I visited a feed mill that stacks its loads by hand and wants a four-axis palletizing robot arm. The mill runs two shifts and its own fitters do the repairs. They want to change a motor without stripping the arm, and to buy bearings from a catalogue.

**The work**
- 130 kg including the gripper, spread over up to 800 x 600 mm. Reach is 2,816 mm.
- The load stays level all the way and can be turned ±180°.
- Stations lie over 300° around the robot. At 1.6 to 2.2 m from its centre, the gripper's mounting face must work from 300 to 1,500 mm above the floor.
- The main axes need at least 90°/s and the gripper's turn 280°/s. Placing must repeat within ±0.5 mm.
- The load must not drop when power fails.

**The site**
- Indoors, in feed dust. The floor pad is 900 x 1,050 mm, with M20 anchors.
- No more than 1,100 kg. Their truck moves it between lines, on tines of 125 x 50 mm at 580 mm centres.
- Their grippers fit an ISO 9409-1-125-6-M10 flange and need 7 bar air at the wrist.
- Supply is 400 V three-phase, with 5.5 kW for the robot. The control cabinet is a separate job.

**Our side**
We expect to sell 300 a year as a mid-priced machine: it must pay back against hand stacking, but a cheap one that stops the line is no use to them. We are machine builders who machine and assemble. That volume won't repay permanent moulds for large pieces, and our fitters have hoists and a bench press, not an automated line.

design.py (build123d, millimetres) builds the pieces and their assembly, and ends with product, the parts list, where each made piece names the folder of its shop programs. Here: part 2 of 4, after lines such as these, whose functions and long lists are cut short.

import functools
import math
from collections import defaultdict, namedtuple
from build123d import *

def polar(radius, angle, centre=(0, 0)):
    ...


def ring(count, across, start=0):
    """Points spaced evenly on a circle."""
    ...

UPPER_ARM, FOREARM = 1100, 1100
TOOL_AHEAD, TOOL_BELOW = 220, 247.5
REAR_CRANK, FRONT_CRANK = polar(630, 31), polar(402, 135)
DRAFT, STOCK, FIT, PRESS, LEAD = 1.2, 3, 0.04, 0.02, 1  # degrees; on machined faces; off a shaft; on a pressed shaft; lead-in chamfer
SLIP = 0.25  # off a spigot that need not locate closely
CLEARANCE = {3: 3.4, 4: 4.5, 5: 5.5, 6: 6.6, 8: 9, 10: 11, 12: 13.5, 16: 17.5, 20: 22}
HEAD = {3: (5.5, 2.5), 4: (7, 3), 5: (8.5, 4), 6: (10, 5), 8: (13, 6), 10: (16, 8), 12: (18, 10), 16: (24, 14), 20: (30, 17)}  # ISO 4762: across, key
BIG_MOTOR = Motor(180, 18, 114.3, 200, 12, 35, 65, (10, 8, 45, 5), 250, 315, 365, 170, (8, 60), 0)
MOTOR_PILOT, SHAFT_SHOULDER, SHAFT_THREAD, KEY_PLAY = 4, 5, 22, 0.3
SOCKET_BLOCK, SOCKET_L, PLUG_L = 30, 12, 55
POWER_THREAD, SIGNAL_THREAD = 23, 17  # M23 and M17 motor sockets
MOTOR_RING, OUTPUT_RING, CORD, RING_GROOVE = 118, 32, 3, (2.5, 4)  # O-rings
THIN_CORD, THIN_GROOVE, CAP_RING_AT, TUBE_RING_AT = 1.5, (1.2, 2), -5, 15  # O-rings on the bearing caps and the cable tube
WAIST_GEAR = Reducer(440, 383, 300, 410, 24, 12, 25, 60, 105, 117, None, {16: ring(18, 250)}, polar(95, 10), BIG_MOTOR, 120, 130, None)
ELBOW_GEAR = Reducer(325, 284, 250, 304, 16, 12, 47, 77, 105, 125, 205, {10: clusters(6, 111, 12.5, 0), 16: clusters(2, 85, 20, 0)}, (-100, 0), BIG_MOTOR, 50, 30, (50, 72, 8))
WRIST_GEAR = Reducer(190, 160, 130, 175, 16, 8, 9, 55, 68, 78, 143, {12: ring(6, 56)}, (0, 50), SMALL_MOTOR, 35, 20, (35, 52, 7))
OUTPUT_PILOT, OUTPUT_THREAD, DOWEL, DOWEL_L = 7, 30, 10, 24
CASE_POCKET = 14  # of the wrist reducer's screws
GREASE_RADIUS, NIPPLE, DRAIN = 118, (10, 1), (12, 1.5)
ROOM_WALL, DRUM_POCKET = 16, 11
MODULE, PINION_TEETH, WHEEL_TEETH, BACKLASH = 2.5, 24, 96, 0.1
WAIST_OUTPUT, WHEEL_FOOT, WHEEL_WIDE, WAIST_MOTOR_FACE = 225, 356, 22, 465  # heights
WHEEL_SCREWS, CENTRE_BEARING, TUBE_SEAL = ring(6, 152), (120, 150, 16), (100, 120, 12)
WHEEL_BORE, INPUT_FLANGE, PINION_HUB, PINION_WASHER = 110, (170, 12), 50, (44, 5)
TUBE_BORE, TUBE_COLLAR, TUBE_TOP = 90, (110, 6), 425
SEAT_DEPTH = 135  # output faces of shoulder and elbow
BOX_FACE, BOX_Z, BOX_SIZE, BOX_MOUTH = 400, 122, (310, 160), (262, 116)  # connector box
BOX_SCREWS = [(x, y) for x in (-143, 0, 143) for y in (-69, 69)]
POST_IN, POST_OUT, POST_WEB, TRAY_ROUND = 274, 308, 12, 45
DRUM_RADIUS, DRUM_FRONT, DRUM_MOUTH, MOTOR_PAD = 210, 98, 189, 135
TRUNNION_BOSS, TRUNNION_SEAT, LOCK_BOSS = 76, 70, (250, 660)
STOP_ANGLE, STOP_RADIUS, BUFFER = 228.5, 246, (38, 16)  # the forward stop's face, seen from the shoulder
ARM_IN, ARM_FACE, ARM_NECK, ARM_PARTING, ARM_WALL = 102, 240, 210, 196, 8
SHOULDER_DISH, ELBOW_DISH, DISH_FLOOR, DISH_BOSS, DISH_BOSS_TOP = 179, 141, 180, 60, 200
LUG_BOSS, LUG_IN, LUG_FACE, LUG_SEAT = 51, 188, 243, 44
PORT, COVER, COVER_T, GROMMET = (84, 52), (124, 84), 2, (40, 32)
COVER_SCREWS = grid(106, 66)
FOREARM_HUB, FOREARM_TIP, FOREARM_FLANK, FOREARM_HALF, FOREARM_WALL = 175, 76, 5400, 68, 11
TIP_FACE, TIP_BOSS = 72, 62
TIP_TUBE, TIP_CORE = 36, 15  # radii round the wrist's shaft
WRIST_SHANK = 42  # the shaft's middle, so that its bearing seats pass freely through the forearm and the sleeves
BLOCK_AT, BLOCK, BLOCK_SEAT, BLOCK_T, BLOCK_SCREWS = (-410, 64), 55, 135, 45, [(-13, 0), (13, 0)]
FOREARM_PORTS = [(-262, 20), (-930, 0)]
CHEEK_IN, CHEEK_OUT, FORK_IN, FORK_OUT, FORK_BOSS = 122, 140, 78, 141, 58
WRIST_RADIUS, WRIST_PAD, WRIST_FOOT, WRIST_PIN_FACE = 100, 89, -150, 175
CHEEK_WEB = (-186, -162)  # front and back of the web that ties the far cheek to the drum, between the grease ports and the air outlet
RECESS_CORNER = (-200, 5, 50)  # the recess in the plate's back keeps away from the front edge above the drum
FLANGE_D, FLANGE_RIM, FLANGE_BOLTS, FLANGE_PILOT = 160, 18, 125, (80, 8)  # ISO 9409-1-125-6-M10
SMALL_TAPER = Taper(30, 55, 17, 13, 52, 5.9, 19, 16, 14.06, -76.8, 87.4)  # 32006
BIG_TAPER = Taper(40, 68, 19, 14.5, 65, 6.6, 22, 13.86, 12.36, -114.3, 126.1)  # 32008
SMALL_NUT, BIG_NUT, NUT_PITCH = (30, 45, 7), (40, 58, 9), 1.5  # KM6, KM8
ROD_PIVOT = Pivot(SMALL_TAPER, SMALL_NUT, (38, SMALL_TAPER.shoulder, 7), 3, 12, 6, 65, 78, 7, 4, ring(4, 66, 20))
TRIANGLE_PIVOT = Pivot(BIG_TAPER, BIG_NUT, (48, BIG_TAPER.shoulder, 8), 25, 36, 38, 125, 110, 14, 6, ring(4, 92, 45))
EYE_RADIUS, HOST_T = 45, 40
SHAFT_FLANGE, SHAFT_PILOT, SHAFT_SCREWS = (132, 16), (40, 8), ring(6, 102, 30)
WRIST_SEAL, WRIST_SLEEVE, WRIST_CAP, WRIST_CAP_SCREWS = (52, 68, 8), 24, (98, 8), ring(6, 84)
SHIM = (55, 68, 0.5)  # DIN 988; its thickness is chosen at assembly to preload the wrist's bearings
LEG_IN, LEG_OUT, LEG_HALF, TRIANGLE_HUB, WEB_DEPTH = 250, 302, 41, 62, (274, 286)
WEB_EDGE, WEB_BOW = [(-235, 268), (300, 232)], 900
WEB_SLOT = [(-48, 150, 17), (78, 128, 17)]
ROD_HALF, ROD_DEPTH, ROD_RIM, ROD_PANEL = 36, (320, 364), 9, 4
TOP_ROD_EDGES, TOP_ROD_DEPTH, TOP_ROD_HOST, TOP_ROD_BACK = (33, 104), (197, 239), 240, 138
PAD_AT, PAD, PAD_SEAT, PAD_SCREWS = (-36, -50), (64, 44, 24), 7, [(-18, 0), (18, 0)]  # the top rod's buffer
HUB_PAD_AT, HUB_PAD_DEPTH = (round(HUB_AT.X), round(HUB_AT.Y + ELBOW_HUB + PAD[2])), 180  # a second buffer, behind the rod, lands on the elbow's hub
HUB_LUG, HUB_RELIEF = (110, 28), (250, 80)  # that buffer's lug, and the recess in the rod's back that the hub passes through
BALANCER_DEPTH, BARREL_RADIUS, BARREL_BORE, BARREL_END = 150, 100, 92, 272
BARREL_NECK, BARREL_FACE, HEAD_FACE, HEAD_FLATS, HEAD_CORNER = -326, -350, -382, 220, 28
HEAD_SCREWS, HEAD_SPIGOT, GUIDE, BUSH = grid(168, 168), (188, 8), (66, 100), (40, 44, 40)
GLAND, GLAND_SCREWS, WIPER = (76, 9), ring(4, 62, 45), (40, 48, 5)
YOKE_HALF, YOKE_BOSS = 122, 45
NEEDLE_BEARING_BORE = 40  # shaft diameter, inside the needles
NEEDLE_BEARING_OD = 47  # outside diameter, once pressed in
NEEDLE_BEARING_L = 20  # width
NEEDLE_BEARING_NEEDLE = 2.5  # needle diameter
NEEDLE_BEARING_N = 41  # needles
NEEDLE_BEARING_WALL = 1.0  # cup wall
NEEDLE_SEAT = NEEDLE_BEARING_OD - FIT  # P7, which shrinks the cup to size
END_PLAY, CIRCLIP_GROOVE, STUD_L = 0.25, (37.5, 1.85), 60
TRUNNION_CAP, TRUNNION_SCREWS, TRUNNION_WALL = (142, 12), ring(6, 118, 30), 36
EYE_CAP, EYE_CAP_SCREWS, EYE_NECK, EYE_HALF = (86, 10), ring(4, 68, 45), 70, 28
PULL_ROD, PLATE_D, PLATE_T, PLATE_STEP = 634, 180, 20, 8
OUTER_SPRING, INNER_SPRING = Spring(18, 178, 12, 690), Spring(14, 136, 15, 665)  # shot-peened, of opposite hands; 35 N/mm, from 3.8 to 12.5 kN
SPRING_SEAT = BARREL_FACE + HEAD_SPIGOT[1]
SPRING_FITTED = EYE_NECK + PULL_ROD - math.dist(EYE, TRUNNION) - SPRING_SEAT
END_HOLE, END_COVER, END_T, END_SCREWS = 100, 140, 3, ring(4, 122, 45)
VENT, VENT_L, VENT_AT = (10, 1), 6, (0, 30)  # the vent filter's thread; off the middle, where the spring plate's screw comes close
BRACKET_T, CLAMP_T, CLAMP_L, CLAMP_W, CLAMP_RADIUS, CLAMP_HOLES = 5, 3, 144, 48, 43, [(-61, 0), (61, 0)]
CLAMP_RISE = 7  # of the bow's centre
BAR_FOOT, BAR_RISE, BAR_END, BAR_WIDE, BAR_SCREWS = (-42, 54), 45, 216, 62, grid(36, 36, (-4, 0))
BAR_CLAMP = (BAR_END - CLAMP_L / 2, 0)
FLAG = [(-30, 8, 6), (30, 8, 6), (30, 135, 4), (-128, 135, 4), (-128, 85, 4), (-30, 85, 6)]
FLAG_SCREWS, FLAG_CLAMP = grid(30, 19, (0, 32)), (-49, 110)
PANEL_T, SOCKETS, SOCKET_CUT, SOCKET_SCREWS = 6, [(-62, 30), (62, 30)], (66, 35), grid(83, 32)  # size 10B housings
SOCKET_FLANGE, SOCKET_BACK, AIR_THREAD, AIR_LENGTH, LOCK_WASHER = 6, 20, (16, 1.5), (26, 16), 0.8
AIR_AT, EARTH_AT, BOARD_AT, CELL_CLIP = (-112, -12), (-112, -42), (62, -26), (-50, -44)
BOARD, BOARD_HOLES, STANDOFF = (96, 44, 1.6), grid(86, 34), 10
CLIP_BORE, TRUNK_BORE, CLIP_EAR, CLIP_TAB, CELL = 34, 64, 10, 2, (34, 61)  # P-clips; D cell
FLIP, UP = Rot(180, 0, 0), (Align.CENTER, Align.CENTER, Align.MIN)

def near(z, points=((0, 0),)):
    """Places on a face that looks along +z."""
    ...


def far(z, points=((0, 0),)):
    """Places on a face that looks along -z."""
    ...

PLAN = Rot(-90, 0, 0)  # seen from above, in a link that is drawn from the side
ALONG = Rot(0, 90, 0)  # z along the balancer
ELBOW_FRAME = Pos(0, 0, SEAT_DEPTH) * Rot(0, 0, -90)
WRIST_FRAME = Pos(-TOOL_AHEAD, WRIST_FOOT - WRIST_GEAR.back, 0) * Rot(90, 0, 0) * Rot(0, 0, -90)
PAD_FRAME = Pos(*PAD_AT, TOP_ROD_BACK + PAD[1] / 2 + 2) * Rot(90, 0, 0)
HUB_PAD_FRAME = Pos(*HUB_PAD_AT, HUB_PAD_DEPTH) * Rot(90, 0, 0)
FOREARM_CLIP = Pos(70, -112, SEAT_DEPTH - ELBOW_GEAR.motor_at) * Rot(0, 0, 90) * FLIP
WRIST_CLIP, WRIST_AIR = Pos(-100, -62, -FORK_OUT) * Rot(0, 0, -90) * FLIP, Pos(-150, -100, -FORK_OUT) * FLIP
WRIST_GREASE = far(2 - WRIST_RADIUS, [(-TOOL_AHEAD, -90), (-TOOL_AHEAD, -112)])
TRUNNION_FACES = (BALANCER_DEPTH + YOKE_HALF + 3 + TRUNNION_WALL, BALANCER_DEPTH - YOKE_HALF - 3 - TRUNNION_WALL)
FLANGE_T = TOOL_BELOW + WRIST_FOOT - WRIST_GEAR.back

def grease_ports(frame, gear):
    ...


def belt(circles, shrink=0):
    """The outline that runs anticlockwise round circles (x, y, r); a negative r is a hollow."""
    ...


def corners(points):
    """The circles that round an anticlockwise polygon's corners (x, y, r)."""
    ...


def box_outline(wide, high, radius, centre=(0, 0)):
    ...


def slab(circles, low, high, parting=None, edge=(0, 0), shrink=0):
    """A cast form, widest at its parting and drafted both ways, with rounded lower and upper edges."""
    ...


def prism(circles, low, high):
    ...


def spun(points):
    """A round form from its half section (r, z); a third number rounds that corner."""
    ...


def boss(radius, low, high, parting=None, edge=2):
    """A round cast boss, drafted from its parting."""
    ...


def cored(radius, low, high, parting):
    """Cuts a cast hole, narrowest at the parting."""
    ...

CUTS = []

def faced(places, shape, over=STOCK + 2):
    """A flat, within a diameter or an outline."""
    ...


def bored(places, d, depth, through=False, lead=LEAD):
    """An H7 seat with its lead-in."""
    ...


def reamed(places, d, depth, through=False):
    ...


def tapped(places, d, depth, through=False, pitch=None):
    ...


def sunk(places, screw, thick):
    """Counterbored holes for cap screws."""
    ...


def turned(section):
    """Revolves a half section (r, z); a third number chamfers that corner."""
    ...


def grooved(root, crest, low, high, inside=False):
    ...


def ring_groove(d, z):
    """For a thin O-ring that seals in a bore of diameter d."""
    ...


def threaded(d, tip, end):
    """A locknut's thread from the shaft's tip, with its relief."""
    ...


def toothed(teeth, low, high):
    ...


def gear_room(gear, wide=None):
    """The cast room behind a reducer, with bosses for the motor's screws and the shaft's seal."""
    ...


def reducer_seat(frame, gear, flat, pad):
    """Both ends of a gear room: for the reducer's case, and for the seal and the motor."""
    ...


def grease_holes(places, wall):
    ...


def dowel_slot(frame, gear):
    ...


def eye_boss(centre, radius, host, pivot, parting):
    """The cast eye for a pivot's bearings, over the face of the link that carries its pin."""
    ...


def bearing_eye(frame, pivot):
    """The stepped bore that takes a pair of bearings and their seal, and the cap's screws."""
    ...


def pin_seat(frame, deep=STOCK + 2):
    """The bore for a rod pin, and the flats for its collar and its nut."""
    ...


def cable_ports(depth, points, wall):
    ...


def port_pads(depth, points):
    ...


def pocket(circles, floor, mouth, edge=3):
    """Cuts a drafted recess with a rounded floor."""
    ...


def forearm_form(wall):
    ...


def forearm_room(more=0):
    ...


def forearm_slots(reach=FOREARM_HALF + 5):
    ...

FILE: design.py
@functools.cache
def forearm_casting():
    face, motor_face = SEAT_DEPTH - ELBOW_GEAR.back, SEAT_DEPTH - ELBOW_GEAR.motor_at
    with BuildPart() as arm:
        add(forearm_form(0))
        add(boss(FOREARM_HUB - 4, 0, face + STOCK, edge=0))
        add(boss(MOTOR_PAD + 16, motor_face - STOCK, 0, 0, 0))
        add(Pos(-FOREARM, 0) * boss(TIP_BOSS, -TIP_FACE - STOCK, TIP_FACE + STOCK, 0))
        add(slab(box_outline(BLOCK + 6, BLOCK + 6, 8, BLOCK_AT), 50, BLOCK_SEAT + STOCK))
        add(slab(corners([(-350, -105, 4), (-295, -142, 20), (-130, -158, 4), (-130, -120, 4)]), -40, 18, 0, (3, 3)))  # pad under the root
        add(forearm_room(), mode=Mode.SUBTRACT)
        add(forearm_slots(), mode=Mode.SUBTRACT)
        with Locations((-FOREARM, 0)):
            Cylinder(TIP_CORE, 4 * TIP_FACE, mode=Mode.SUBTRACT)
        add(ELBOW_FRAME * gear_room(ELBOW_GEAR, FOREARM_HUB - 18), mode=Mode.SUBTRACT)
        port_pads(motor_face, FOREARM_PORTS)
    return arm.part


def make_forearm():
    tip = [(-FOREARM, 0)]
    with BuildPart() as arm:
        add(forearm_casting())
        reducer_seat(ELBOW_FRAME, ELBOW_GEAR, 2 * FOREARM_HUB + 10, 2 * MOTOR_PAD + 50)
        grease_holes(grease_ports(ELBOW_FRAME, ELBOW_GEAR), ROOM_WALL)
        faced(near(TIP_FACE, tip), 2 * TIP_BOSS + 8)
        faced(far(-TIP_FACE, tip), 2 * TIP_BOSS + 8)
        bored(near(TIP_FACE, tip), WRIST_SHANK, 2 * TIP_FACE, through=True)
        faced(near(BLOCK_SEAT, [BLOCK_AT]), 1.7 * BLOCK)
        tapped(Pos(*BLOCK_AT) * near(BLOCK_SEAT, BLOCK_SCREWS), 10, 26)
        cable_ports(SEAT_DEPTH - ELBOW_GEAR.motor_at, FOREARM_PORTS, FOREARM_WALL + 2)
        tapped([FOREARM_CLIP], 6, 9)
    return arm.part


# ---- Wrist
@functools.cache
def wrist_casting():
    foot, top = WRIST_FOOT + 2, WRIST_FOOT - WRIST_GEAR.back + WRIST_GEAR.motor_at
    plate = [(0, 0, FORK_BOSS + 4), (*FRONT_CRANK, 56), (-276, foot + 10, 10), (-112, foot + 16, 16)]
    cheek = [(0, 0, FORK_BOSS + 4), (-160, -55, 18), (-166, foot + 12, 12), (-112, foot + 16, 16)]
    with BuildPart() as wrist:
        add(slab(plate, CHEEK_IN - 18, CHEEK_OUT, CHEEK_IN, (3, 4)))
        pocket([(-30, 15, 20), (FRONT_CRANK[0], FRONT_CRANK[1] - 10, 36), RECESS_CORNER, (-100, -45, 12)], CHEEK_IN + 4, CHEEK_IN - 19, 5)
        add(slab(cheek, -FORK_OUT - STOCK, -CHEEK_IN, -CHEEK_IN, (4, 3)))
        add(prism(corners([(-230, foot + 1, 3), (-108, foot + 1, 14), (-50, -104, 4), (-62, -88, 4), (-114, foot + 21, 10), (-230, foot + 21, 3)]), -CHEEK_IN - 8, CHEEK_IN + 8))  # bridge
        add(boss(FORK_BOSS, FORK_IN, FORK_OUT + STOCK, CHEEK_IN))
        add(boss(FORK_BOSS, -CHEEK_OUT, -FORK_IN, -CHEEK_IN))
        add(Pos(*FRONT_CRANK) * boss(EYE_RADIUS, CHEEK_IN, WRIST_PIN_FACE + STOCK, CHEEK_IN + 6))
        add(Pos(*FRONT_CRANK) * boss(SMALL_NUT[1] / 2 + 6, CHEEK_IN - 1, WRIST_PIN_FACE - HOST_T - STOCK, edge=3), mode=Mode.SUBTRACT)
        add(Pos(-TOOL_AHEAD, 0) * PLAN * spun([(0, WRIST_FOOT - STOCK), (WRIST_RADIUS, WRIST_FOOT - STOCK), (WRIST_RADIUS, top - 2, 4), (WRIST_PAD, top - 2), (WRIST_PAD, top + STOCK), (0, top + STOCK)]))
        add(prism(corners([(-250, foot + 10, 4), (-190, foot + 10, 4), (-190, top - 12, 4), (-250, top - 12, 4)]), 80, CHEEK_IN + 6))  # web to the plate
        front, back = CHEEK_WEB
        add(prism(corners([(front, foot + 10, 4), (back, foot + 10, 4), (back, top - 6, 4), (front, top - 6, 4)]), -CHEEK_IN - 8, -70))  # web to the cheek
        add(WRIST_FRAME * gear_room(WRIST_GEAR), mode=Mode.SUBTRACT)
        Cylinder(BIG_TAPER.od / 2 - 4, 4 * CHEEK_OUT, mode=Mode.SUBTRACT)
    return wrist.part


def make_wrist_housing():
    with BuildPart() as wrist:
        add(wrist_casting())
        reducer_seat(WRIST_FRAME, WRIST_GEAR, 2 * WRIST_RADIUS + 6, 2 * WRIST_PAD + 8)
        faced(near(FORK_OUT), 2 * FORK_BOSS + 4)
        faced(far(-FORK_OUT), box_outline(280, 250, 26, (-60, 42)))
        for face in near(FORK_OUT) + far(-FORK_OUT):
            bored([face], BIG_TAPER.od, FORK_OUT - FORK_IN, through=True)
            tapped(face * near(0, WRIST_CAP_SCREWS), 5, 15)
        pin_seat(Pos(*FRONT_CRANK, WRIST_PIN_FACE), WRIST_PIN_FACE - HOST_T - CHEEK_IN + 19)
        faced(WRIST_GREASE, 19)
        grease_holes(WRIST_GREASE, 27)
        tapped([WRIST_CLIP], 6, FORK_OUT - CHEEK_IN, through=True)
        tapped([WRIST_AIR], AIR_THREAD[0], FORK_OUT - CHEEK_IN, through=True, pitch=AIR_THREAD[1])
    return wrist.part


# ---- Triangle and rods
def leg(tip, half, start=0, short=0):
    length, angle = math.hypot(*tip), math.degrees(math.atan2(tip[1], tip[0]))
    return [(*polar(math.hypot(x, y), angle + math.degrees(math.atan2(y, x))), r) for x, y, r in box_outline(length - start - short, 2 * half, 8, ((length + start - short) / 2, 0))]


TRIANGLE_PARTING, ROD_PARTING, TOP_ROD_PARTING = 280, 346, ARM_NECK + 4  # the floors of the pockets in their backs
TOP_ROD_EYE = Pos(-FOREARM, 0, WRIST_PIN_FACE)


def web_centre():
    """Of the arc that the web's hollow edge follows."""
    (a, b), chord = WEB_EDGE, math.dist(*WEB_EDGE)
    return polar(math.sqrt(WEB_BOW ** 2 - chord ** 2 / 4), math.degrees(math.atan2(b[1] - a[1], b[0] - a[0])) + 90, ((a[0] + b[0]) / 2, (a[1] + b[1]) / 2))


@functools.cache
def triangle_casting():
    parting, bow = TRIANGLE_PARTING, web_centre()
    fan = corners([(0, 0, 8), (*polar(math.hypot(*REAR_CRANK) - 60, 31), 4), (*polar(math.hypot(*FRONT_CRANK) - 20, 135), 4)])
    with BuildPart() as triangle:
        with BuildPart():  # the web between the legs, and the flange on its hollow edge
            add(Pos(*bow) * spun([(WEB_BOW, parting), (WEB_BOW + 0.6, LEG_IN + 8, 3), (WEB_BOW + 11, LEG_IN + 8, 3), (WEB_BOW + 12, WEB_DEPTH[0], 4), (WEB_BOW + 400, WEB_DEPTH[0]),
                                  (WEB_BOW + 400, WEB_DEPTH[1]), (WEB_BOW + 12, WEB_DEPTH[1], 4), (WEB_BOW + 11, LEG_OUT - 3, 3), (WEB_BOW + 0.6, LEG_OUT - 3, 3)]))
            add(prism(fan, 0, 400), mode=Mode.INTERSECT)
            pocket(WEB_SLOT, parting - 0.01, LEG_OUT, 0)
            pocket(WEB_SLOT, parting - 0.01, LEG_IN, 0)
        add([slab(leg(tip, LEG_HALF), LEG_IN, LEG_OUT, parting, (4, 4)) for tip in (REAR_CRANK, FRONT_CRANK)])
        for tip in (REAR_CRANK, FRONT_CRANK):
            pocket(leg(tip, LEG_HALF - ROD_RIM, 72, 56), LEG_OUT - ROD_PANEL, LEG_OUT + 1)
            pocket(leg(tip, LEG_HALF - ROD_RIM, 72, 56), parting, LEG_IN - 1, 5)
        eye_boss((0, 0), TRIANGLE_HUB, DISH_FLOOR, TRIANGLE_PIVOT, parting)
        eye_boss(FRONT_CRANK, EYE_RADIUS + 2, TOP_ROD_HOST, ROD_PIVOT, parting)
        add(Pos(*REAR_CRANK) * boss(EYE_RADIUS + 2, LEG_IN - 2, POST_OUT + STOCK, parting))
    return triangle.part


def make_triangle():
    with BuildPart() as triangle:
        add(triangle_casting())
        bearing_eye(Pos(0, 0, DISH_FLOOR), TRIANGLE_PIVOT)
        bearing_eye(Pos(*FRONT_CRANK, TOP_ROD_HOST), ROD_PIVOT)
        pin_seat(Pos(*REAR_CRANK, POST_OUT), POST_OUT - HOST_T - LEG_IN + 3)
    return triangle.part


@functools.cache
def rear_rod_casting():
    with BuildPart() as rod:
        add(slab(box_outline(UPPER_ARM, 2 * ROD_HALF, 8, (UPPER_ARM / 2, 0)), *ROD_DEPTH, ROD_PARTING, (5, 5)))
        add(slab([(0, 0, EYE_RADIUS - 0.5), (88, 7 - EYE_RADIUS, 7), (88, EYE_RADIUS - 7, 7)], POST_OUT + ROD_PIVOT.gap + 2, POST_OUT + ROD_PIVOT.face - 2, ROD_PARTING, (4, 4)))
        for x in (0, UPPER_ARM):
            eye_boss((x, 0), EYE_RADIUS + 0.5, POST_OUT, ROD_PIVOT, ROD_PARTING)
        for start, end in ((108, 545), (562, UPPER_ARM - 56)):
            panel = box_outline(end - start, 2 * (ROD_HALF - ROD_RIM), 14, ((start + end) / 2, 0))
            pocket(panel, ROD_DEPTH[1] - ROD_PANEL, ROD_DEPTH[1] + 1)
            pocket(panel, ROD_PARTING, ROD_DEPTH[0] - 1, 5)
    return rod.part


def make_rear_rod():
    with BuildPart() as rod:
        add(rear_rod_casting())
        for x in (0, UPPER_ARM):
            bearing_eye(Pos(x, 0, POST_OUT), ROD_PIVOT)
    return rod.part


@functools.cache
def top_rod_casting():
    (under, over), parting = TOP_ROD_EDGES, TOP_ROD_PARTING
    (x, seat), lug_end = HUB_PAD_AT, HUB_PAD_DEPTH - PAD[1] / 2 - 2
    bar = [(0, 0, 38), (-76, over - 75, 75), (76 - FOREARM, over - 75, 75), (-FOREARM, 0, 38), (76 - FOREARM, under - 24, -24), (-76, under - 24, -24)]
    with BuildPart() as rod:
        add(slab(bar, *TOP_ROD_DEPTH, parting, (5, 5)))
        add(boss(EYE_RADIUS + 2, TOP_ROD_BACK, TOP_ROD_HOST + STOCK, parting))
        add(slab(corners([(PAD_AT[0] - PAD[0] / 2 - 2, PAD_AT[1] - STOCK, 5), (PAD_AT[0] + PAD[0] / 2 + 2, PAD_AT[1] - STOCK, 5), (0, 0, 5), (PAD_AT[0] - 16, -4, 20)]), TOP_ROD_BACK + 1, parting + 8, parting, (3, 3)))
        eye_boss((-FOREARM, 0), EYE_RADIUS + 0.5, WRIST_PIN_FACE, ROD_PIVOT, parting)
        for start, end in ((-1030, -560), (-545, -412), (-352, -70)):
            panel = box_outline(end - start, over - under - 2 * ROD_RIM, 12, ((start + end) / 2, (over + under) / 2))
            pocket(panel, TOP_ROD_DEPTH[1] - ROD_PANEL, TOP_ROD_DEPTH[1] + 1)
            pocket(panel, parting, TOP_ROD_DEPTH[0] - 1, 5)
        add(slab(box_outline(*HUB_LUG, 5, (x, over - HUB_LUG[1] / 2)), lug_end, parting, parting, (3, 0)))
        pocket(box_outline(*HUB_RELIEF, 12, (x, seat - STOCK - HUB_RELIEF[1] / 2)), parting, lug_end - 1, 8)
        add(boss(SMALL_NUT[1] / 2 + 6, TOP_ROD_BACK - 1, TOP_ROD_HOST - HOST_T - STOCK, edge=3), mode=Mode.SUBTRACT)
    return rod.part


def make_top_rod():
    with BuildPart() as rod:
        add(top_rod_casting())
        bearing_eye(TOP_ROD_EYE, ROD_PIVOT)
        pin_seat(Pos(0, 0, TOP_ROD_HOST), TOP_ROD_HOST - HOST_T - TOP_ROD_BACK + 1)
        faced([PAD_FRAME], box_outline(PAD[0] + 30, 120, 10, (0, 14)), STOCK + 3)
        tapped(PAD_FRAME * near(0, PAD_SCREWS), 6, 11)
        faced([HUB_PAD_FRAME], box_outline(HUB_LUG[0] + 24, PAD[1] + 20, 10, (0, -7)), STOCK + 3)
        tapped(HUB_PAD_FRAME * near(0, PAD_SCREWS), 6, TOP_ROD_EDGES[1] - HUB_PAD_AT[1], through=True)
    return rod.part


# ---- Balancer
def octagon():
    a, b = HEAD_FLATS / 2, HEAD_FLATS / 2 - HEAD_CORNER
    return corners([(x, y, 8) for x, y in ((a, -b), (a, b), (b, a), (-b, a), (-a, b), (-a, -b), (-b, -a), (b, -a))])


@functools.cache
def barrel_casting():
    with BuildPart() as barrel:
        with Locations(ALONG):
            add(spun([(0, BARREL_FACE), (BARREL_RADIUS + 5, BARREL_FACE), (BARREL_RADIUS + 5, BARREL_NECK + 3), (BARREL_RADIUS, BARREL_NECK + 10), (BARREL_RADIUS, BARREL_END - 2, 16), (END_COVER / 2 + 3, BARREL_END - 1), (END_COVER / 2 + 1, BARREL_END + STOCK), (0, BARREL_END + STOCK)]))
            add(prism(octagon(), BARREL_FACE - STOCK, BARREL_NECK))
        add(boss(YOKE_BOSS, -YOKE_HALF - STOCK, YOKE_HALF + STOCK, 0))
        add(barrel_room(), mode=Mode.SUBTRACT)
    return barrel.part


def barrel_room(reach=10):
    return ALONG * spun([(0, BARREL_FACE - reach), (BARREL_BORE - 1, BARREL_FACE - reach), (BARREL_BORE - 1, BARREL_FACE + 12), (BARREL_BORE, BARREL_FACE + 16), (BARREL_BORE, BARREL_END - 12, 8),
                         (END_HOLE / 2, BARREL_END - 12), (END_HOLE / 2, BARREL_END + reach), (0, BARREL_END + reach)])


def make_balancer_barrel():
    with BuildPart() as barrel:
        add(barrel_casting())
        faced(ALONG * far(BARREL_FACE), 1.4 * HEAD_FLATS)
        bored(ALONG * far(BARREL_FACE), HEAD_SPIGOT[0], HEAD_SPIGOT[1] + 1)
        tapped(ALONG * far(BARREL_FACE, HEAD_SCREWS), 12, BARREL_NECK - BARREL_FACE, through=True)
        faced(ALONG * near(BARREL_END), END_COVER + 16)
        tapped(ALONG * near(BARREL_END, END_SCREWS), 6, 12, through=True)
        for face in near(YOKE_HALF) + far(-YOKE_HALF):
            faced([face], 2 * YOKE_BOSS + 6)
            bored([face], NEEDLE_SEAT, NEEDLE_BEARING_L + 3)
    return barrel.part


@functools.cache
def head_casting():
    with BuildPart() as head:
        add(slab(octagon(), HEAD_FACE, BARREL_FACE + STOCK, BARREL_FACE + STOCK, (4, 0)))
        add(boss(HEAD_SPIGOT[0] / 2 + STOCK, BARREL_FACE, SPRING_SEAT, BARREL_FACE, 0))
        add(boss(GUIDE[0] / 2 + 2, BARREL_FACE, HEAD_FACE + GUIDE[1], edge=3))
        add(boss(GLAND[0] / 2 + 2, HEAD_FACE - 1 - STOCK, BARREL_FACE, BARREL_FACE, 0))
    return head.part

def make_balancer_head():
    with BuildPart() as head:
        add(head_casting())
        with BuildSketch(Plane.XY.offset(BARREL_FACE)):  # the joint face round the spigot
            Circle(0.7 * HEAD_FLATS)
            Circle((HEAD_SPIGOT[0] - SLIP) / 2, mode=Mode.SUBTRACT)
        extrude(amount=HEAD_SPIGOT[1] + 1, mode=Mode.SUBTRACT)
        CUTS.append(dict(kind="spigot", places=near(BARREL_FACE), d=HEAD_SPIGOT[0] - SLIP, outer=1.4 * HEAD_FLATS, over=HEAD_SPIGOT[1] + 1))
        faced(far(HEAD_FACE - 1), GLAND[0] + 12)
        bored(far(HEAD_FACE - 1), BUSH[1], GUIDE[1] + 1, through=True)
        sunk(far(HEAD_FACE, HEAD_SCREWS), 12, BARREL_FACE - HEAD_FACE)
        tapped(far(HEAD_FACE - 1, GLAND_SCREWS), 5, 13)
    return head.part


@functools.cache
def eye_casting():
    with BuildPart() as eye:
        add(slab([(0, 0, EYE_RADIUS + 1), (EYE_NECK + STOCK - 6, -24, 6), (EYE_NECK + STOCK - 6, 24, 6)], 2 - EYE_HALF, EYE_HALF - 2, 0, (4, 4)))
        add(boss(EYE_RADIUS - 8, -EYE_HALF - STOCK, EYE_HALF + STOCK, 0, 0))
        cored(NEEDLE_SEAT / 2 - 4, -EYE_HALF - STOCK, EYE_HALF + STOCK, 0)
    return eye.part


def make_balancer_eye():
    with BuildPart() as eye:
        add(eye_casting())
        faced(near(EYE_HALF), 2 * EYE_RADIUS)
        faced(far(-EYE_HALF), 2 * EYE_RADIUS)
        bored(near(EYE_HALF), NEEDLE_SEAT, 2 * EYE_HALF, through=True)
        faced(ALONG * near(EYE_NECK), 100, STOCK + 3)
        tapped(ALONG * near(EYE_NECK), 20, 32)
    return eye.part


def make_stop_block():
    with BuildPart() as block:
        Box(BLOCK, BLOCK, BLOCK_T, align=UP)
        sunk(near(BLOCK_T, BLOCK_SCREWS), 10, BLOCK_T)
    return block.part


# ---- Turned pieces
def outer_seat(pivot):
    """Where a pivot's nut bears on its outer bearing."""
    return pivot.collar + 2 * pivot.taper.t + pivot.sleeve


def journal(pivot):
    """The half section of a pivot's shaft, from the seal's track to the tip."""
    d, relief, tip = pivot.taper.bore, outer_seat(pivot) - 2, outer_seat(pivot) + pivot.nut[2] + 2
    return [(pivot.seal[0] / 2, pivot.collar, 1.5), ((d + PRESS) / 2, pivot.collar), ((d + PRESS) / 2, relief - 0.5), (d / 2, relief + 0.5), (d / 2, tip, LEAD), (0, tip)]


def make_rod_pin():
    d, tail = SMALL_TAPER.bore, -HOST_T - SMALL_NUT[2] - 2
    with BuildPart() as pin:
        turned([(0, tail), (d / 2, tail, LEAD), (d / 2, 1.5 - HOST_T), ((d + PRESS) / 2, 2.5 - HOST_T), ((d + PRESS) / 2, 0), (ROD_PIVOT.seal[0] / 2, 0, 0.5), *journal(ROD_PIVOT)])
        threaded(d, tail, 0.5 - HOST_T)
        threaded(d, journal(ROD_PIVOT)[-1][1], outer_seat(ROD_PIVOT) - 0.5)
    return pin.part


def make_triangle_shaft():
    pivot, (across, thick), (pilot, long) = TRIANGLE_PIVOT, SHAFT_FLANGE, SHAFT_PILOT
    with BuildPart() as shaft:
        turned([(0, -long), ((pilot - FIT) / 2, -long, LEAD), ((pilot - FIT) / 2, 0), (across / 2, 0, 0.5), (across / 2, thick, LEAD), (pivot.seal[0] / 2, thick), *journal(pivot)])
        threaded(pivot.taper.bore, journal(pivot)[-1][1], outer_seat(pivot) - 0.5)
        sunk(near(thick, SHAFT_SCREWS), 10, thick)
    return shaft.part


WRIST_BEARING = TIP_FACE + WRIST_SLEEVE + BIG_TAPER.t  # the back of each outer ring


def make_wrist_shaft():
    d, tip, seat = BIG_TAPER.bore, WRIST_BEARING + BIG_NUT[2] + 2, TIP_FACE + WRIST_SLEEVE - 1
    with BuildPart() as shaft:
        half = [((WRIST_SHANK - FIT) / 2, seat - 1), ((d + PRESS) / 2, seat), ((d + PRESS) / 2, WRIST_BEARING - 2.5), (d / 2, WRIST_BEARING - 1.5), (d / 2, tip, LEAD), (0, tip)]
        turned([(r, -z, *lead) for r, z, *lead in half[::-1]] + half)
        for way in (-1, 1):
            threaded(d, way * tip, way * (WRIST_BEARING - 0.5))
    return shaft.part


def sleeve(outer, inner, long, lead=0.5):
    with BuildPart() as part:
        turned([(inner / 2, 0, 0.5), (outer / 2, 0, lead), (outer / 2, long, lead), (inner / 2, long, 0.5)])
    return part.part


def make_rod_sleeve():
    return sleeve(SMALL_TAPER.od - SLIP, SMALL_TAPER.od - 7, ROD_PIVOT.sleeve)


def make_triangle_sleeve():
    return sleeve(BIG_TAPER.od - SLIP, BIG_TAPER.od - 8, TRIANGLE_PIVOT.sleeve)


def make_wrist_sleeve():
    return sleeve(WRIST_SEAL[0], WRIST_SHANK, WRIST_SLEEVE, 1.5)


def make_pinion_washer():
    return sleeve(PINION_WASHER[0], CLEARANCE[8], PINION_WASHER[1])


def bearing_cap(across, thick, taper, long, screws, screw, relief=0):
    """A cover whose spigot bears on a bearing's outer ring; z = 0 is its joint face. relief: how deep its mouth is opened for rollers and cage."""
    spigot, bore, wide = (taper.od - SLIP / 2) / 2, taper.od / 2 - 3, taper.shoulder / 2
    mouth = [(bore, relief + wide - bore - long), (wide, relief - long), (wide, -long)] if relief else [(bore, -long, LEAD)]
    turned([(0, 0), (bore, 0), *mouth, (spigot, -long, 0.5), (spigot, 0), (across / 2, 0, 0.5), (across / 2, thick, 1.5), (0, thick)])
    ring_groove(taper.od, CAP_RING_AT)
    sunk(near(thick, screws), screw, thick)


def pivot_cap(pivot):
    proud = pivot.taper.t - pivot.taper.cup
    bearing_cap(pivot.cap, pivot.cap_t, pivot.taper, pivot.face - outer_seat(pivot) + proud, pivot.screws, pivot.screw, proud)


def make_rod_cap():
    with BuildPart() as cap:
        pivot_cap(ROD_PIVOT)
    return cap.part


def make_triangle_cap():
    with BuildPart() as cap:
        pivot_cap(TRIANGLE_PIVOT)
        tapped(near(TRIANGLE_PIVOT.cap_t, FLAG_SCREWS), 5, 8.5)
    return cap.part


def make_wrist_cap():
    with BuildPart() as cap:
        bearing_cap(*WRIST_CAP, BIG_TAPER, FORK_OUT - WRIST_BEARING - SHIM[2], WRIST_CAP_SCREWS, 5)
    return cap.part


def flanged_pin(cap, seat, shoulder, tip, screws, screw):
    """A hardened pin for needle bearings, with its flange outside z = 0 and a thread to draw it by."""
    across, thick = cap
    turned([(0, -tip), (NEEDLE_BEARING_BORE / 2, -tip, LEAD), (NEEDLE_BEARING_BORE / 2, -shoulder), ((seat - FIT) / 2, -shoulder, 0.5), ((seat - FIT) / 2, 0), (across / 2, 0, 0.5), (across / 2, thick, 2), (0, thick)])
    sunk(near(thick, screws), screw, thick)
    tapped(near(thick), 10, 15)


TRUNNION_SHOULDER = TRUNNION_FACES[0] - BALANCER_DEPTH - YOKE_HALF - END_PLAY
EYE_SHOULDER = LUG_FACE - BALANCER_DEPTH - EYE_HALF - END_PLAY
EYE_GROOVE = EYE_SHOULDER + 2 * (EYE_HALF + END_PLAY)


def make_trunnion_pin():
    with BuildPart() as pin:
        flanged_pin(TRUNNION_CAP, TRUNNION_SEAT, TRUNNION_SHOULDER, TRUNNION_SHOULDER + NEEDLE_BEARING_L + 2.5, TRUNNION_SCREWS, 8)
    return pin.part


def make_eye_pin():
    with BuildPart() as pin:
        flanged_pin(EYE_CAP, LUG_SEAT, EYE_SHOULDER, EYE_GROOVE + 7, EYE_CAP_SCREWS, 6)
        grooved(CIRCLIP_GROOVE[0], NEEDLE_BEARING_BORE + 1, -EYE_GROOVE - CIRCLIP_GROOVE[1], -EYE_GROOVE)
    return pin.part


def make_pull_rod():
    with BuildPart() as rod:
        Cylinder((BUSH[0] - FIT) / 2, PULL_ROD, align=UP)
        tapped(far(0) + near(PULL_ROD), 20, 34)
    return rod.part


def make_spring_plate():
    step = (INNER_SPRING.outer - 2 * INNER_SPRING.wire) / 2 - 1
    with BuildPart() as plate:
        turned([(CLEARANCE[20] / 2, 0), (BUSH[0] / 2, 0), (BUSH[0] / 2, -PLATE_STEP, LEAD), (step, -PLATE_STEP, 2), (step, 0), (PLATE_D / 2, 0, LEAD), (PLATE_D / 2, PLATE_T, LEAD), (CLEARANCE[20] / 2, PLATE_T, 0.5)])
    return plate.part


def make_rod_gland():
    across, thick = GLAND
    with BuildPart() as gland:
        turned([(WIPER[1] / 2, 0, 0.5), (across / 2, 0, 0.5), (across / 2, thick, LEAD), (WIPER[0] / 2 + 1, thick, 0.5), (WIPER[0] / 2 + 1, WIPER[2]), (WIPER[1] / 2, WIPER[2])])
        sunk(near(thick, GLAND_SCREWS), 5, thick)
    return gland.part


def make_tool_flange():
    gear, (pilot, deep) = WRIST_GEAR, FLANGE_PILOT
    rim = FLANGE_RIM - OUTPUT_PILOT
    with BuildPart() as flange:
        turned([(0, 0), (gear.output / 2, 0), (gear.output / 2, -OUTPUT_PILOT, LEAD), (gear.flange / 2, -OUTPUT_PILOT, LEAD), (gear.flange / 2, rim, 2), (FLANGE_D / 2, rim),
                (FLANGE_D / 2, FLANGE_T, 2), (pilot / 2, FLANGE_T, LEAD), (pilot / 2, FLANGE_T - deep), (0, FLANGE_T - deep)])
        sunk(near(FLANGE_T - deep, gear.holes[12]), 12, FLANGE_T - deep)
        tapped(near(FLANGE_T, ring(6, FLANGE_BOLTS, 30)), 10, 18)
        reamed(near(FLANGE_T, [(FLANGE_BOLTS / 2, 0)]), DOWEL, 12)
        dowel_slot(Pos(), gear)
    return flange.part


def make_cable_tube():
    (across, thick), top = TUBE_COLLAR, TUBE_TOP - WAIST_OUTPUT
    with BuildPart() as tube:
        turned([(TUBE_BORE / 2, -thick, 2), ((across - SLIP) / 2, -thick, 0.5), ((across - SLIP) / 2, -SLIP), (TUBE_SEAL[0] / 2, -SLIP), (TUBE_SEAL[0] / 2, top, 2), (TUBE_BORE / 2, top, 2)])
        ring_groove(TUBE_SEAL[0], TUBE_RING_AT)  # its ring also keeps the tube from turning with the lip seal
    return tube.part


PINION_END = WAIST_MOTOR_FACE - WHEEL_FOOT + 1
PINION_START = PINION_END - WHEEL_WIDE - 2


def make_waist_pinion():
    motor, tip = BIG_MOTOR, MODULE * (PINION_TEETH / 2 + 1)
    with BuildPart() as pinion:
        turned([(motor.shaft / 2, SHAFT_SHOULDER, 0.5), (PINION_HUB / 2, SHAFT_SHOULDER, LEAD), (PINION_HUB / 2, PINION_START), (tip, PINION_START), (tip, PINION_END), (motor.shaft / 2, PINION_END, 0.5)])
        toothed(PINION_TEETH, PINION_START, PINION_END)
        keyway(motor, SHAFT_SHOULDER, PINION_END)
    return pinion.part


def keyway(motor, low, high):
    """In a hub, on +x."""
    with Locations((0, 0, low)):
        Box(keyway_top(motor), motor.key[0], high - low, align=(Align.MIN, Align.CENTER, Align.MIN), mode=Mode.SUBTRACT)


def keyway_top(motor):
    return motor.shaft / 2 - motor.key[3] + motor.key[1] + KEY_PLAY


def make_centre_wheel():
    tip, seat, top = MODULE * (WHEEL_TEETH / 2 + 1), (CENTRE_BEARING[0] + PRESS) / 2, WHEEL_WIDE + 2 + CENTRE_BEARING[2]
    with BuildPart() as wheel:
        turned([(WHEEL_BORE / 2, 0, LEAD), (tip, 0), (tip, WHEEL_WIDE), (seat + 4, WHEEL_WIDE), (seat + 4, WHEEL_WIDE + 2), (seat, WHEEL_WIDE + 2), (seat, top, LEAD), (WHEEL_BORE / 2, top, 0.5)])
        toothed(WHEEL_TEETH, 0, WHEEL_WIDE)
        sunk(near(WHEEL_WIDE, WHEEL_SCREWS), 8, WHEEL_WIDE)
    return wheel.part


def coil_spring(spring):
    with BuildPart() as part:
        Cylinder(spring.outer / 2, SPRING_FITTED, align=UP)
        Cylinder(spring.outer / 2 - spring.wire, SPRING_FITTED, align=UP, mode=Mode.SUBTRACT)
    return part.part


def make_outer_spring():
    return coil_spring(OUTER_SPRING)


def make_inner_spring():
    return coil_spring(INNER_SPRING)


# ---- Sheet pieces
def plate(outline, thick, holes=()):
    """A flat blank with round holes (diameter, points)."""
    with BuildSketch() as flat:
        add(Face(belt(outline))) if isinstance(outline, list) else Circle(outline / 2)
        for d, points in holes:
            with Locations(*points):
                Circle(d / 2, mode=Mode.SUBTRACT)
    extrude(flat.sketch, thick)


def shifted(points, by):
    return [(x + by[0], y + by[1]) for x, y in points]


def make_barrel_cover():
    with BuildPart() as cover:
        plate(END_COVER, END_T, [(CLEARANCE[6], END_SCREWS)])
        tapped(near(END_T, [VENT_AT]), VENT[0], END_T, through=True, pitch=VENT[1])  # the barrel's vent
    return cover.part


def make_cable_cover():
    with BuildPart() as cover:
        plate(box_outline(*COVER, 10), COVER_T, [(CLEARANCE[5], COVER_SCREWS), (GROMMET[0], [(0, 0)])])
    return cover.part


def make_connector_plate():
    with BuildPart() as panel:
        plate(box_outline(*BOX_SIZE, 12), PANEL_T, [(CLEARANCE[6], BOX_SCREWS)])
        add([prism(box_outline(*SOCKET_CUT, 2, point), 0, PANEL_T) for point in SOCKETS], mode=Mode.SUBTRACT)
        tapped(near(PANEL_T, [p for point in SOCKETS for p in shifted(SOCKET_SCREWS, point)]), 4, PANEL_T, through=True)
        tapped(near(PANEL_T, shifted(BOARD_HOLES, BOARD_AT)), 3, PANEL_T, through=True)
        tapped(near(PANEL_T, [CELL_CLIP]), 6, PANEL_T, through=True)
        tapped(near(PANEL_T, [EARTH_AT]), 8, PANEL_T, through=True)
        tapped(near(PANEL_T, [AIR_AT]), AIR_THREAD[0], PANEL_T, through=True, pitch=AIR_THREAD[1])
    return panel.part


def make_elbow_bracket():
    with BuildPart() as bracket:
        plate(corners(FLAG), BRACKET_T, [(CLEARANCE[5], FLAG_SCREWS)])
        tapped(near(BRACKET_T, shifted(CLAMP_HOLES, FLAG_CLAMP)), 5, BRACKET_T, through=True)
    return bracket.part


def make_shoulder_bracket():
    (start, riser), t = BAR_FOOT, BRACKET_T
    with BuildPart() as bracket:
        with BuildSketch(Plane.XZ) as section:
            Polygon((start, 0), (riser + t, 0), (riser + t, BAR_RISE), (BAR_END, BAR_RISE), (BAR_END, BAR_RISE + t), (riser, BAR_RISE + t), (riser, t), (start, t), align=None)
            for radius, bends in ((t, [(riser, t), (riser + t, BAR_RISE)]), (2 * t, [(riser + t, 0), (riser, BAR_RISE + t)])):
                fillet([v for v in section.vertices() if (round(v.X), round(v.Y)) in bends], radius)
        extrude(amount=BAR_WIDE / 2, both=True)
        add(prism(box_outline(BAR_END - start, BAR_WIDE, 8, ((BAR_END + start) / 2, 0)), 0, BAR_RISE + t), mode=Mode.INTERSECT)
        with Locations(*BAR_SCREWS):
            Cylinder(CLEARANCE[6] / 2, t, align=UP, mode=Mode.SUBTRACT)
        tapped(near(BAR_RISE + t, shifted(CLAMP_HOLES, BAR_CLAMP)), 5, t, through=True)
    return bracket.part


def make_hose_clamp():
    t, middle = CLAMP_T, CLAMP_RADIUS + CLAMP_T / 2
    with BuildPart() as clamp:
        with BuildSketch(Plane.XZ):
            with BuildLine():
                FilletPolyline((CLAMP_L / 2, t / 2), (middle, t / 2), (middle, CLAMP_RISE), radius=1.5 * t)
                CenterArc((0, CLAMP_RISE), middle, 0, 180)
                FilletPolyline((-middle, CLAMP_RISE), (-middle, t / 2), (-CLAMP_L / 2, t / 2), radius=1.5 * t)
            trace(line_width=t)
        extrude(amount=CLAMP_W / 2, both=True)
        add(prism(box_outline(CLAMP_L, CLAMP_W, 5), 0, CLAMP_L), mode=Mode.INTERSECT)
        with Locations(*CLAMP_HOLES):
            Cylinder(CLEARANCE[5] / 2, t, align=UP, mode=Mode.SUBTRACT)
    return clamp.part


def make_battery_board():
    with BuildPart() as board:
        plate(box_outline(*BOARD[:2], 2), BOARD[2], [(3.2, BOARD_HOLES)])
    return board.part


# ---- Bought: servo motors. z = 0 is the flange's face, and the shaft points along +z
def tube(outer, inner, low, high, mode=Mode.ADD):
    add(spun([(inner / 2, low), (outer / 2, low), (outer / 2, high), (inner / 2, high)]), mode=mode)


def holes(d, points, low, high):
    add([Pos(x, y, low) * Solid.make_cylinder(d / 2, high - low) for x, y in points], mode=Mode.SUBTRACT)


def hexagon(flats, low, high, mode=Mode.ADD):
    with BuildSketch(Plane.XY.offset(low)) as section:
        RegularPolygon(flats / 2, 6, major_radius=False)
    extrude(section.sketch, high - low, mode=mode)


def motor_frame(motor, low, high):
    add(prism(corners([(*p, 6) for p in ring(8, (motor.side - 4) / math.cos(math.pi / 8), 22.5)]), low, high))


def socket_blocks(motor):
    """The middles of the power socket's block and the encoder socket's."""
    return [Pos(motor.side / 2 - 2 + SOCKET_BLOCK / 2, -15, 25 - motor.body), Pos(motor.end_d / 2 + 3 + SOCKET_BLOCK / 2, 17, -(motor.brake + motor.length) / 2)]


def socket_faces(motor):
    return [block * Rot(0, motor.socket_tilt, 0) * Pos(0, 0, SOCKET_BLOCK / 2) for block in socket_blocks(motor)]


def motor_socket(motor, k, thread):
    add(socket_blocks(motor)[k] * Pos(-5, 0, 0) * prism(box_outline(SOCKET_BLOCK + 10, thread + 5, 3), -SOCKET_BLOCK / 2, SOCKET_BLOCK / 2))
    add(socket_faces(motor)[k] * Solid.make_cylinder(thread / 2, SOCKET_L))


def make_motor_stator(motor):
    with BuildPart() as stator:
        add(prism(box_outline(motor.side, motor.side, 12), -motor.flange, 0))
        motor_frame(motor, -motor.body, -motor.flange)
        tube(motor.pilot - FIT, 0, 0, MOTOR_PILOT)
        motor_socket(motor, 0, POWER_THREAD)
        tube(MOTOR_RING + RING_GROOVE[1] * 2, MOTOR_RING, -RING_GROOVE[0], 0, Mode.SUBTRACT)
        holes(CLEARANCE[motor.screw], ring(4, motor.bolts, 45), -motor.flange, 0)
        holes(motor.shaft + 5 + FIT, [(0, 0)], -motor.body, MOTOR_PILOT)
        holes(motor.side / 2 + 1, [(0, 0)], 20 - motor.body - FIT, FIT - 35)
    return stator.part


def key_place(motor):
    return Pos(motor.shaft / 2 - motor.key[3], 0, motor.shaft_l - 6 - motor.key[2] / 2) * Rot(0, 90, 0)


def make_motor_rotor(motor):
    with BuildPart() as rotor:
        tube(motor.shaft + 5, 0, -motor.brake - 10, SHAFT_SHOULDER)
        tube(motor.side / 2, 0, 20 - motor.body, -35)  # the magnets
        tube(motor.side * 0.6, 0, -motor.body - 22, -motor.body - 14)  # the brake's disc
        add(spun([(0, 0), ((motor.shaft - FIT) / 2, 0), ((motor.shaft - FIT) / 2, motor.shaft_l - 1), (motor.shaft / 2 - 1, motor.shaft_l), (0, motor.shaft_l)]))
        add(key_place(motor) * make_key(motor), mode=Mode.SUBTRACT)
        holes(motor.end_screw[0], [(0, 0)], motor.shaft_l - SHAFT_THREAD, motor.shaft_l)
    return rotor.part


def make_motor_brake(motor):
    with BuildPart() as brake:
        motor_frame(motor, -motor.brake, -motor.body)
        chamfer(brake.faces().sort_by(Axis.Z)[-1].edges(), 1)
        holes(motor.shaft + 7, [(0, 0)], -motor.brake, -motor.body)
        holes(motor.side * 0.6 + 2, [(0, 0)], -motor.body - 22.2, -motor.body - 13.8)
    return brake.part


def make_motor_encoder(motor):
    with BuildPart() as encoder:
        add(spun([(0, -motor.length), (motor.end_d / 2, -motor.length, 8), (motor.end_d / 2, -motor.brake), (0, -motor.brake)]))
        motor_socket(motor, 1, SIGNAL_THREAD)
        holes(motor.shaft + 7, [(0, 0)], -motor.brake - 11, -motor.brake)
    return encoder.part


def make_key(motor):
    wide, high, long, _ = motor.key
    with BuildPart() as key:
        with BuildSketch():
            SlotOverall(long, wide)
        extrude(amount=high)
    return key.part


def make_plug(thread):
    r = thread / 2
    with BuildPart() as plug:
        add(spun([(0, SOCKET_L), (r, SOCKET_L), (r, 0), (r + 2.5, 0), (r + 2.5, 18), (r + 1, 19), (r + 1, PLUG_L - 10), (r - 2, PLUG_L), (0, PLUG_L)]))
    return plug.part


# ---- Bought: cycloidal reducers, each a case, an output and an input gear
def case_screws(gear):
    return ring(gear.count, gear.bolts, 180 / gear.count)


def ring_seat(gear):
    return 6 - gear.end


def case_face(gear):
    """Where the heads of a case's screws bear."""
    return -gear.front - CASE_POCKET * (gear is WRIST_GEAR)


def make_reducer_case(gear):
    with BuildPart() as case:
        tube(gear.spigot - FIT, gear.output + FIT, -gear.end, -min(gear.front, 10))
        tube(gear.flange, gear.output + FIT, -gear.back, -gear.front)
        tube(gear.output + 2, gear.output - 12, -gear.end + 10, -gear.end + 24)  # the ring of pins
        tube(gear.spigot + 1, gear.spigot - 2 * RING_GROOVE[0], ring_seat(gear) - RING_GROOVE[1] / 2, ring_seat(gear) + RING_GROOVE[1] / 2, Mode.SUBTRACT)
        holes(CLEARANCE[gear.screw], case_screws(gear), -gear.back, 0)
        if gear is WRIST_GEAR:
            add([prism([(x, y, 8), (1.2 * x, 1.2 * y, 8)], case_face(gear), 0) for x, y in case_screws(gear)], mode=Mode.SUBTRACT)
    return case.part


def make_reducer_output(gear):
    with BuildPart() as output:
        tube(gear.output - FIT, 0, -gear.end, 0)
        tube(gear.output - 40, 0, -gear.length, -gear.end)  # the planet gears
        tube(gear.output + 2, gear.output - 12 - FIT, -gear.end + 10 - FIT, -gear.end + 24 + FIT, Mode.SUBTRACT)
        if gear is WAIST_GEAR:
            holes(TUBE_SEAL[0] + FIT, [(0, 0)], -gear.length, 0)
            holes(gear.sleeve + 2 * FIT, [(0, 0)], -gear.length, FIT - OUTPUT_THREAD)
            holes(gear.sun + 1, [(0, 0)], -gear.length, -gear.end + 8 + FIT)
        else:
            holes(gear.sun + 2 * FIT, [(0, 0)], -gear.length, 0)
            tube(OUTPUT_RING + 2 * RING_GROOVE[1], OUTPUT_RING, -RING_GROOVE[0], 0, Mode.SUBTRACT)
        for screw, points in gear.holes.items():
            holes(screw, points, -OUTPUT_THREAD, 0)
        holes(DOWEL, [gear.dowel], -DOWEL_L / 2, 0)
    return output.part


def sun_face(gear):
    """Where the end screw's head bears, from the motor's face."""
    return gear.motor.shaft_l + gear.motor.end_screw[1] - 15


def make_input_gear(gear):
    motor = gear.motor
    with BuildPart() as shaft:
        tube(gear.sleeve, 0, SHAFT_SHOULDER, motor.shaft_l + 10)
        chamfer(shaft.faces().sort_by(Axis.Z)[0].edges(), 1.5)
        tube(gear.sun, 0, motor.shaft_l, sun_face(gear))
        holes(motor.shaft, [(0, 0)], 0, motor.shaft_l + 1)
        holes(CLEARANCE[motor.end_screw[0]], [(0, 0)], 0, sun_face(gear))
        keyway(motor, 0, motor.shaft_l - 2)
    return shaft.part


def make_hollow_input():
    gear, top, bore = WAIST_GEAR, WAIST_OUTPUT - WHEEL_FOOT, TUBE_SEAL[0] + 4
    with BuildPart() as shaft:
        tube(gear.sleeve, bore, top, -OUTPUT_THREAD)
        tube(gear.sun, bore, -gear.length, 8 - gear.end)
        tube(INPUT_FLANGE[0], bore, top, top + INPUT_FLANGE[1])
        tube(WHEEL_BORE - FIT, bore, top - 4, top)
        holes(8, WHEEL_SCREWS, top, top + INPUT_FLANGE[1])
    return shaft.part


# ---- Bought: bearings and seals
def make_taper_cup(size):
    slope = math.tan(math.radians(size.angle))
    with BuildPart() as cup:
        add(spun([(FIT - size.apex * slope, 0), (size.od / 2, 0, 1), (size.od / 2, size.cup), (FIT + (size.cup - size.apex) * slope, size.cup)]))
    return cup.part


def make_taper_cone(size):
    half = math.radians(size.angle - size.lean)  # the roller's own taper
    long, low, high = 0.68 * size.t, 0.13 * size.t, 0.81 * size.t
    small, large = ((z - size.apex) * math.tan(math.radians(size.lean) - half) + 0.1 for z in (low, high))
    with BuildPart() as cone:
        add(spun([(size.bore / 2, 0), (small + 0.12 * size.roller, 0), (small + 0.12 * size.roller, low), (small, low), (large, high),
                  (large + 0.35 * size.roller, high), (large + 0.35 * size.roller, size.t), (size.bore / 2, size.t, 1)]))
        with Locations(*[Rot(0, 0, 360 * k / size.count) * Pos(0, 0, size.apex) * Rot(0, size.lean, 0) * Pos(0, 0, size.reach) for k in range(size.count)]):
            Cone((size.reach - long / 2) * math.tan(half), (size.reach + long / 2) * math.tan(half), long)
    return cone.part


def make_needle_bearing_cup():
    with BuildPart() as cup:
        Cylinder(NEEDLE_BEARING_OD / 2, NEEDLE_BEARING_L)
        fillet(cup.edges().filter_by(GeomType.CIRCLE), 0.8 * NEEDLE_BEARING_WALL)  # drawn and rolled over
        Cylinder(NEEDLE_BEARING_OD / 2 - NEEDLE_BEARING_WALL, NEEDLE_BEARING_L - 2 * NEEDLE_BEARING_WALL, mode=Mode.SUBTRACT)
        Cylinder(NEEDLE_BEARING_BORE / 2 + 0.2 * NEEDLE_BEARING_NEEDLE, NEEDLE_BEARING_L, mode=Mode.SUBTRACT)  # the lips keep the cage in
    return Pos(0, 0, NEEDLE_BEARING_L / 2) * cup.part


def make_needle_bearing_needles():
    middle, room = (NEEDLE_BEARING_BORE + NEEDLE_BEARING_NEEDLE) / 2, NEEDLE_BEARING_L - 2 * NEEDLE_BEARING_WALL
    with BuildPart() as needles:
        Cylinder(middle + 0.25 * NEEDLE_BEARING_NEEDLE, room - 0.2)  # the cage
        Cylinder(middle - 0.2 * NEEDLE_BEARING_NEEDLE, room, mode=Mode.SUBTRACT)
        with PolarLocations(middle, NEEDLE_BEARING_N):
            Cylinder(NEEDLE_BEARING_NEEDLE / 2 - 0.01, room - 0.4 * NEEDLE_BEARING_NEEDLE - 0.6)
    return Pos(0, 0, NEEDLE_BEARING_L / 2) * needles.part


def ball_track(play=0):
    bore, od, wide = CENTRE_BEARING
    return Pos(0, 0, wide / 2) * Solid.make_torus((bore + od) / 4, 4 + play)


def make_ball_inner():
    bore, od, wide = CENTRE_BEARING
    with BuildPart() as inner:
        add(spun([(bore / 2, 0), (bore / 2 + 4.5, 0), (bore / 2 + 4.5, wide), (bore / 2, wide)]))
        add(ball_track())
    return inner.part


def make_ball_outer():
    bore, od, wide = CENTRE_BEARING
    with BuildPart() as outer:
        add(spun([(od / 2 - 4.5, 0), (od / 2, 0, 1), (od / 2, wide, 1), (od / 2 - 4.5, wide)]))
        add(ball_track(FIT), mode=Mode.SUBTRACT)
    return outer.part


def make_shaft_seal(size):
    """The air side lies on z = 0."""
    r, room, wide = size[0] / 2, (size[1] - size[0]) / 2, size[2]
    case = [(0.93, 0), (1, 0.1), (1, 0.9), (0.93, 1), (0.76, 1), (0.72, 0.28)]
    lip = [(0.3, 0.28), (0.36, 0.88), (0.23, 0.95), (0, 0.72), (0.2, 0.28), (0.22, 0)]
    with BuildPart() as seal:
        add(spun([(r + a * room, b * wide) for a, b in case] + [(r + a * wide, b * wide) for a, b in lip]))
    return seal.part


def make_o_ring(bore, cord=CORD):
    with BuildPart() as o_ring:
        Torus((bore + cord) / 2, cord / 2)
    return o_ring.part


def make_thin_ring(d):
    return make_o_ring(d - 2 * THIN_CORD, THIN_CORD)


def make_shim():
    with BuildPart() as shim:
        tube(SHIM[1] - FIT, SHIM[0], 0, SHIM[2])
    return shim.part


def make_bush():
    with BuildPart() as bush:
        add(spun([(BUSH[0] / 2, 0), (BUSH[1] / 2, 0, 0.8), (BUSH[1] / 2, BUSH[2], 0.8), (BUSH[0] / 2, BUSH[2])]))
    return bush.part


def make_wiper():
    bore, od, wide = WIPER
    with BuildPart() as wiper:
        add(spun([(bore / 2 + 2, 0), (od / 2, 0), (od / 2, wide), (bore / 2, wide), (bore / 2, wide - 1)]))
    return wiper.part


# ---- Bought: fasteners and fittings
def make_screw(d, long):
    across, key = HEAD[d]
    with BuildPart() as screw:
        add(spun([(0, -long), (0.4 * d, -long), (d / 2, 0.1 * d - long), (d / 2, 0), (across / 2, 0), (across / 2, 0.9 * d), (across / 2 - 0.1 * d, d), (0, d)]))
        hexagon(key, 0.45 * d, d, Mode.SUBTRACT)
    return screw.part


def make_shear_bolt(d, long):
    """As it stays once its hexagon has sheared off: with a smooth cone that no key can turn."""
    rim = HEAD[d][0] / 2
    with BuildPart() as bolt:
        add(spun([(0, -long), (0.4 * d, -long), (d / 2, 0.1 * d - long), (d / 2, 0), (rim, 0), (rim, 0.2 * d), (0.37 * d, 0.8 * d), (0, 0.8 * d)]))
    return bolt.part


def make_pin(d, long):
    with BuildPart() as pin:
        Cylinder(d / 2, long, align=UP)
        chamfer(pin.edges().filter_by(GeomType.CIRCLE), 1)
    return pin.part


def make_stud():
    with BuildPart() as stud:
        tube(20, 0, -STUD_L, 0)
    return stud.part


def make_locknut(size):
    d, across, thick = size
    with BuildPart() as nut:
        add(spun([(d / 2, 0), (across / 2 - 4, 0), (across / 2, 2), (across / 2, thick), (d / 2, thick)]))
        with PolarLocations(across / 2, 4):
            Box(5, 6, thick, align=UP, mode=Mode.SUBTRACT)
    return nut.part


def make_earth_nut():
    with BuildPart() as nut:
        hexagon(13, 0, 6.8)
        holes(8, [(0, 0)], 0, 6.8)
    return nut.part


def make_circlip():
    inner = CIRCLIP_GROOVE[0] / 2
    with BuildPart() as clip:
        with BuildSketch():
            with Locations((0, 0.9)):
                Circle(inner + 3.5)
            Rectangle(16, inner + 6, align=(Align.CENTER, Align.MAX))
            Circle(inner, mode=Mode.SUBTRACT)
            Rectangle(5.6, 2 * inner, align=(Align.CENTER, Align.MAX), mode=Mode.SUBTRACT)
            with Locations((-5.3, -inner - 2.5), (5.3, -inner - 2.5)):
                Circle(1.25, mode=Mode.SUBTRACT)
        extrude(amount=CIRCLIP_GROOVE[1] - 0.1)
    return clip.part


def make_grease_nipple():
    with BuildPart() as nipple:
        add(spun([(0, -5.5), (NIPPLE[0] / 2, -5.5), (NIPPLE[0] / 2, 0), (3, 3), (2.5, 4.5), (2.5, 5.8), (3.25, 6.8), (3.25, 7.9), (1.6, 10.5), (0, 10.5)]))
        hexagon(11, 0, 3)
    return nipple.part


def make_drain_plug():
    with BuildPart() as plug:
        tube(DRAIN[0], 0, -12, 0)
        tube(17, 0, 0, 3)
        hexagon(6, -4, 3, Mode.SUBTRACT)
    return plug.part


def make_vent_filter():
    with BuildPart() as vent:
        hexagon(13, 0, 4)
        tube(VENT[0], 0, -VENT_L, 0)
        add(spun([(0, 4), (5, 4), (5, 14, 2), (0, 14)]))
        holes(6, [(0, 0)], -VENT_L, 10)
    return vent.part


def make_turret_buffer():
    with BuildPart() as buffer:
        add(spun([(0, -14), (4, -14), (4, 0), (BUFFER[0] / 2, 0), (BUFFER[0] / 2, BUFFER[1], 3), (0, BUFFER[1])]))
    return buffer.part


def make_rod_buffer():
    with BuildPart() as buffer:
        add(slab(box_outline(*PAD[:2], 6), 0, PAD[2], edge=(0, 5)))
        holes(CLEARANCE[6], PAD_SCREWS, 0, PAD[2])
        holes(11, PAD_SCREWS, PAD_SEAT, PAD[2])
    return buffer.part


def make_p_clip(bore):
    """The screw stands on the origin, and the bundle runs along y."""
    reach = bore / 2 + CLIP_EAR
    with BuildPart() as clip:
        with Locations((8, 0)):
            Box(reach + 8, 15, CLIP_TAB, align=(Align.MAX, Align.CENTER, Align.MIN))
        with Locations(Pos(-reach, 0, bore / 2 + CLIP_TAB) * PLAN):
            Cylinder(bore / 2 + CLIP_TAB - 0.2, 15)
            Cylinder(bore / 2, 15, mode=Mode.SUBTRACT)
        holes(6.4, [(0, 0)], 0, CLIP_TAB)
    return clip.part


def make_grommet():
    hole, bore = GROMMET
    with BuildPart() as grommet:
        tube(hole + 8, bore, -COVER_T - 2.2, 2.2)
        fillet(grommet.edges().filter_by(GeomType.CIRCLE), 0.8)
        tube(hole + 10, hole, -COVER_T, 0, Mode.SUBTRACT)
    return grommet.part


def make_panel_socket():
    """A size 10B bulkhead housing with its insert and its two latch bars."""
    with BuildPart() as socket:
        add(prism(box_outline(93, 43, 4), 0, SOCKET_FLANGE))
        add(prism(box_outline(73, 43, 4), 0, 29))
        add(prism(box_outline(SOCKET_CUT[0] - 2, SOCKET_CUT[1] - 2, 2), -SOCKET_BACK, 0))
        add(prism(box_outline(67, 37, 2), 18, 29), mode=Mode.SUBTRACT)
        add(prism(box_outline(57, 27, 2), 18, 34))
        add([prism(box_outline(56, 6, 2, (0, y)), 14, 24) for y in (-23, 23)])
        holes(CLEARANCE[4], SOCKET_SCREWS, 0, SOCKET_FLANGE)
    return socket.part


def make_air_fitting():
    with BuildPart() as fitting:
        hexagon(19, 0, 6)
        tube(AIR_THREAD[0], 0, -AIR_LENGTH[0], 0)
        tube(14, 0, 6, AIR_LENGTH[1])
        holes(8, [(0, 0)], -AIR_LENGTH[0], AIR_LENGTH[1])
    return fitting.part


def make_standoff():
    with BuildPart() as standoff:
        hexagon(5.5, 0, STANDOFF)
        tube(3, 0, -6, 0)
        holes(3, [(0, 0)], STANDOFF - 6, STANDOFF)
    return standoff.part
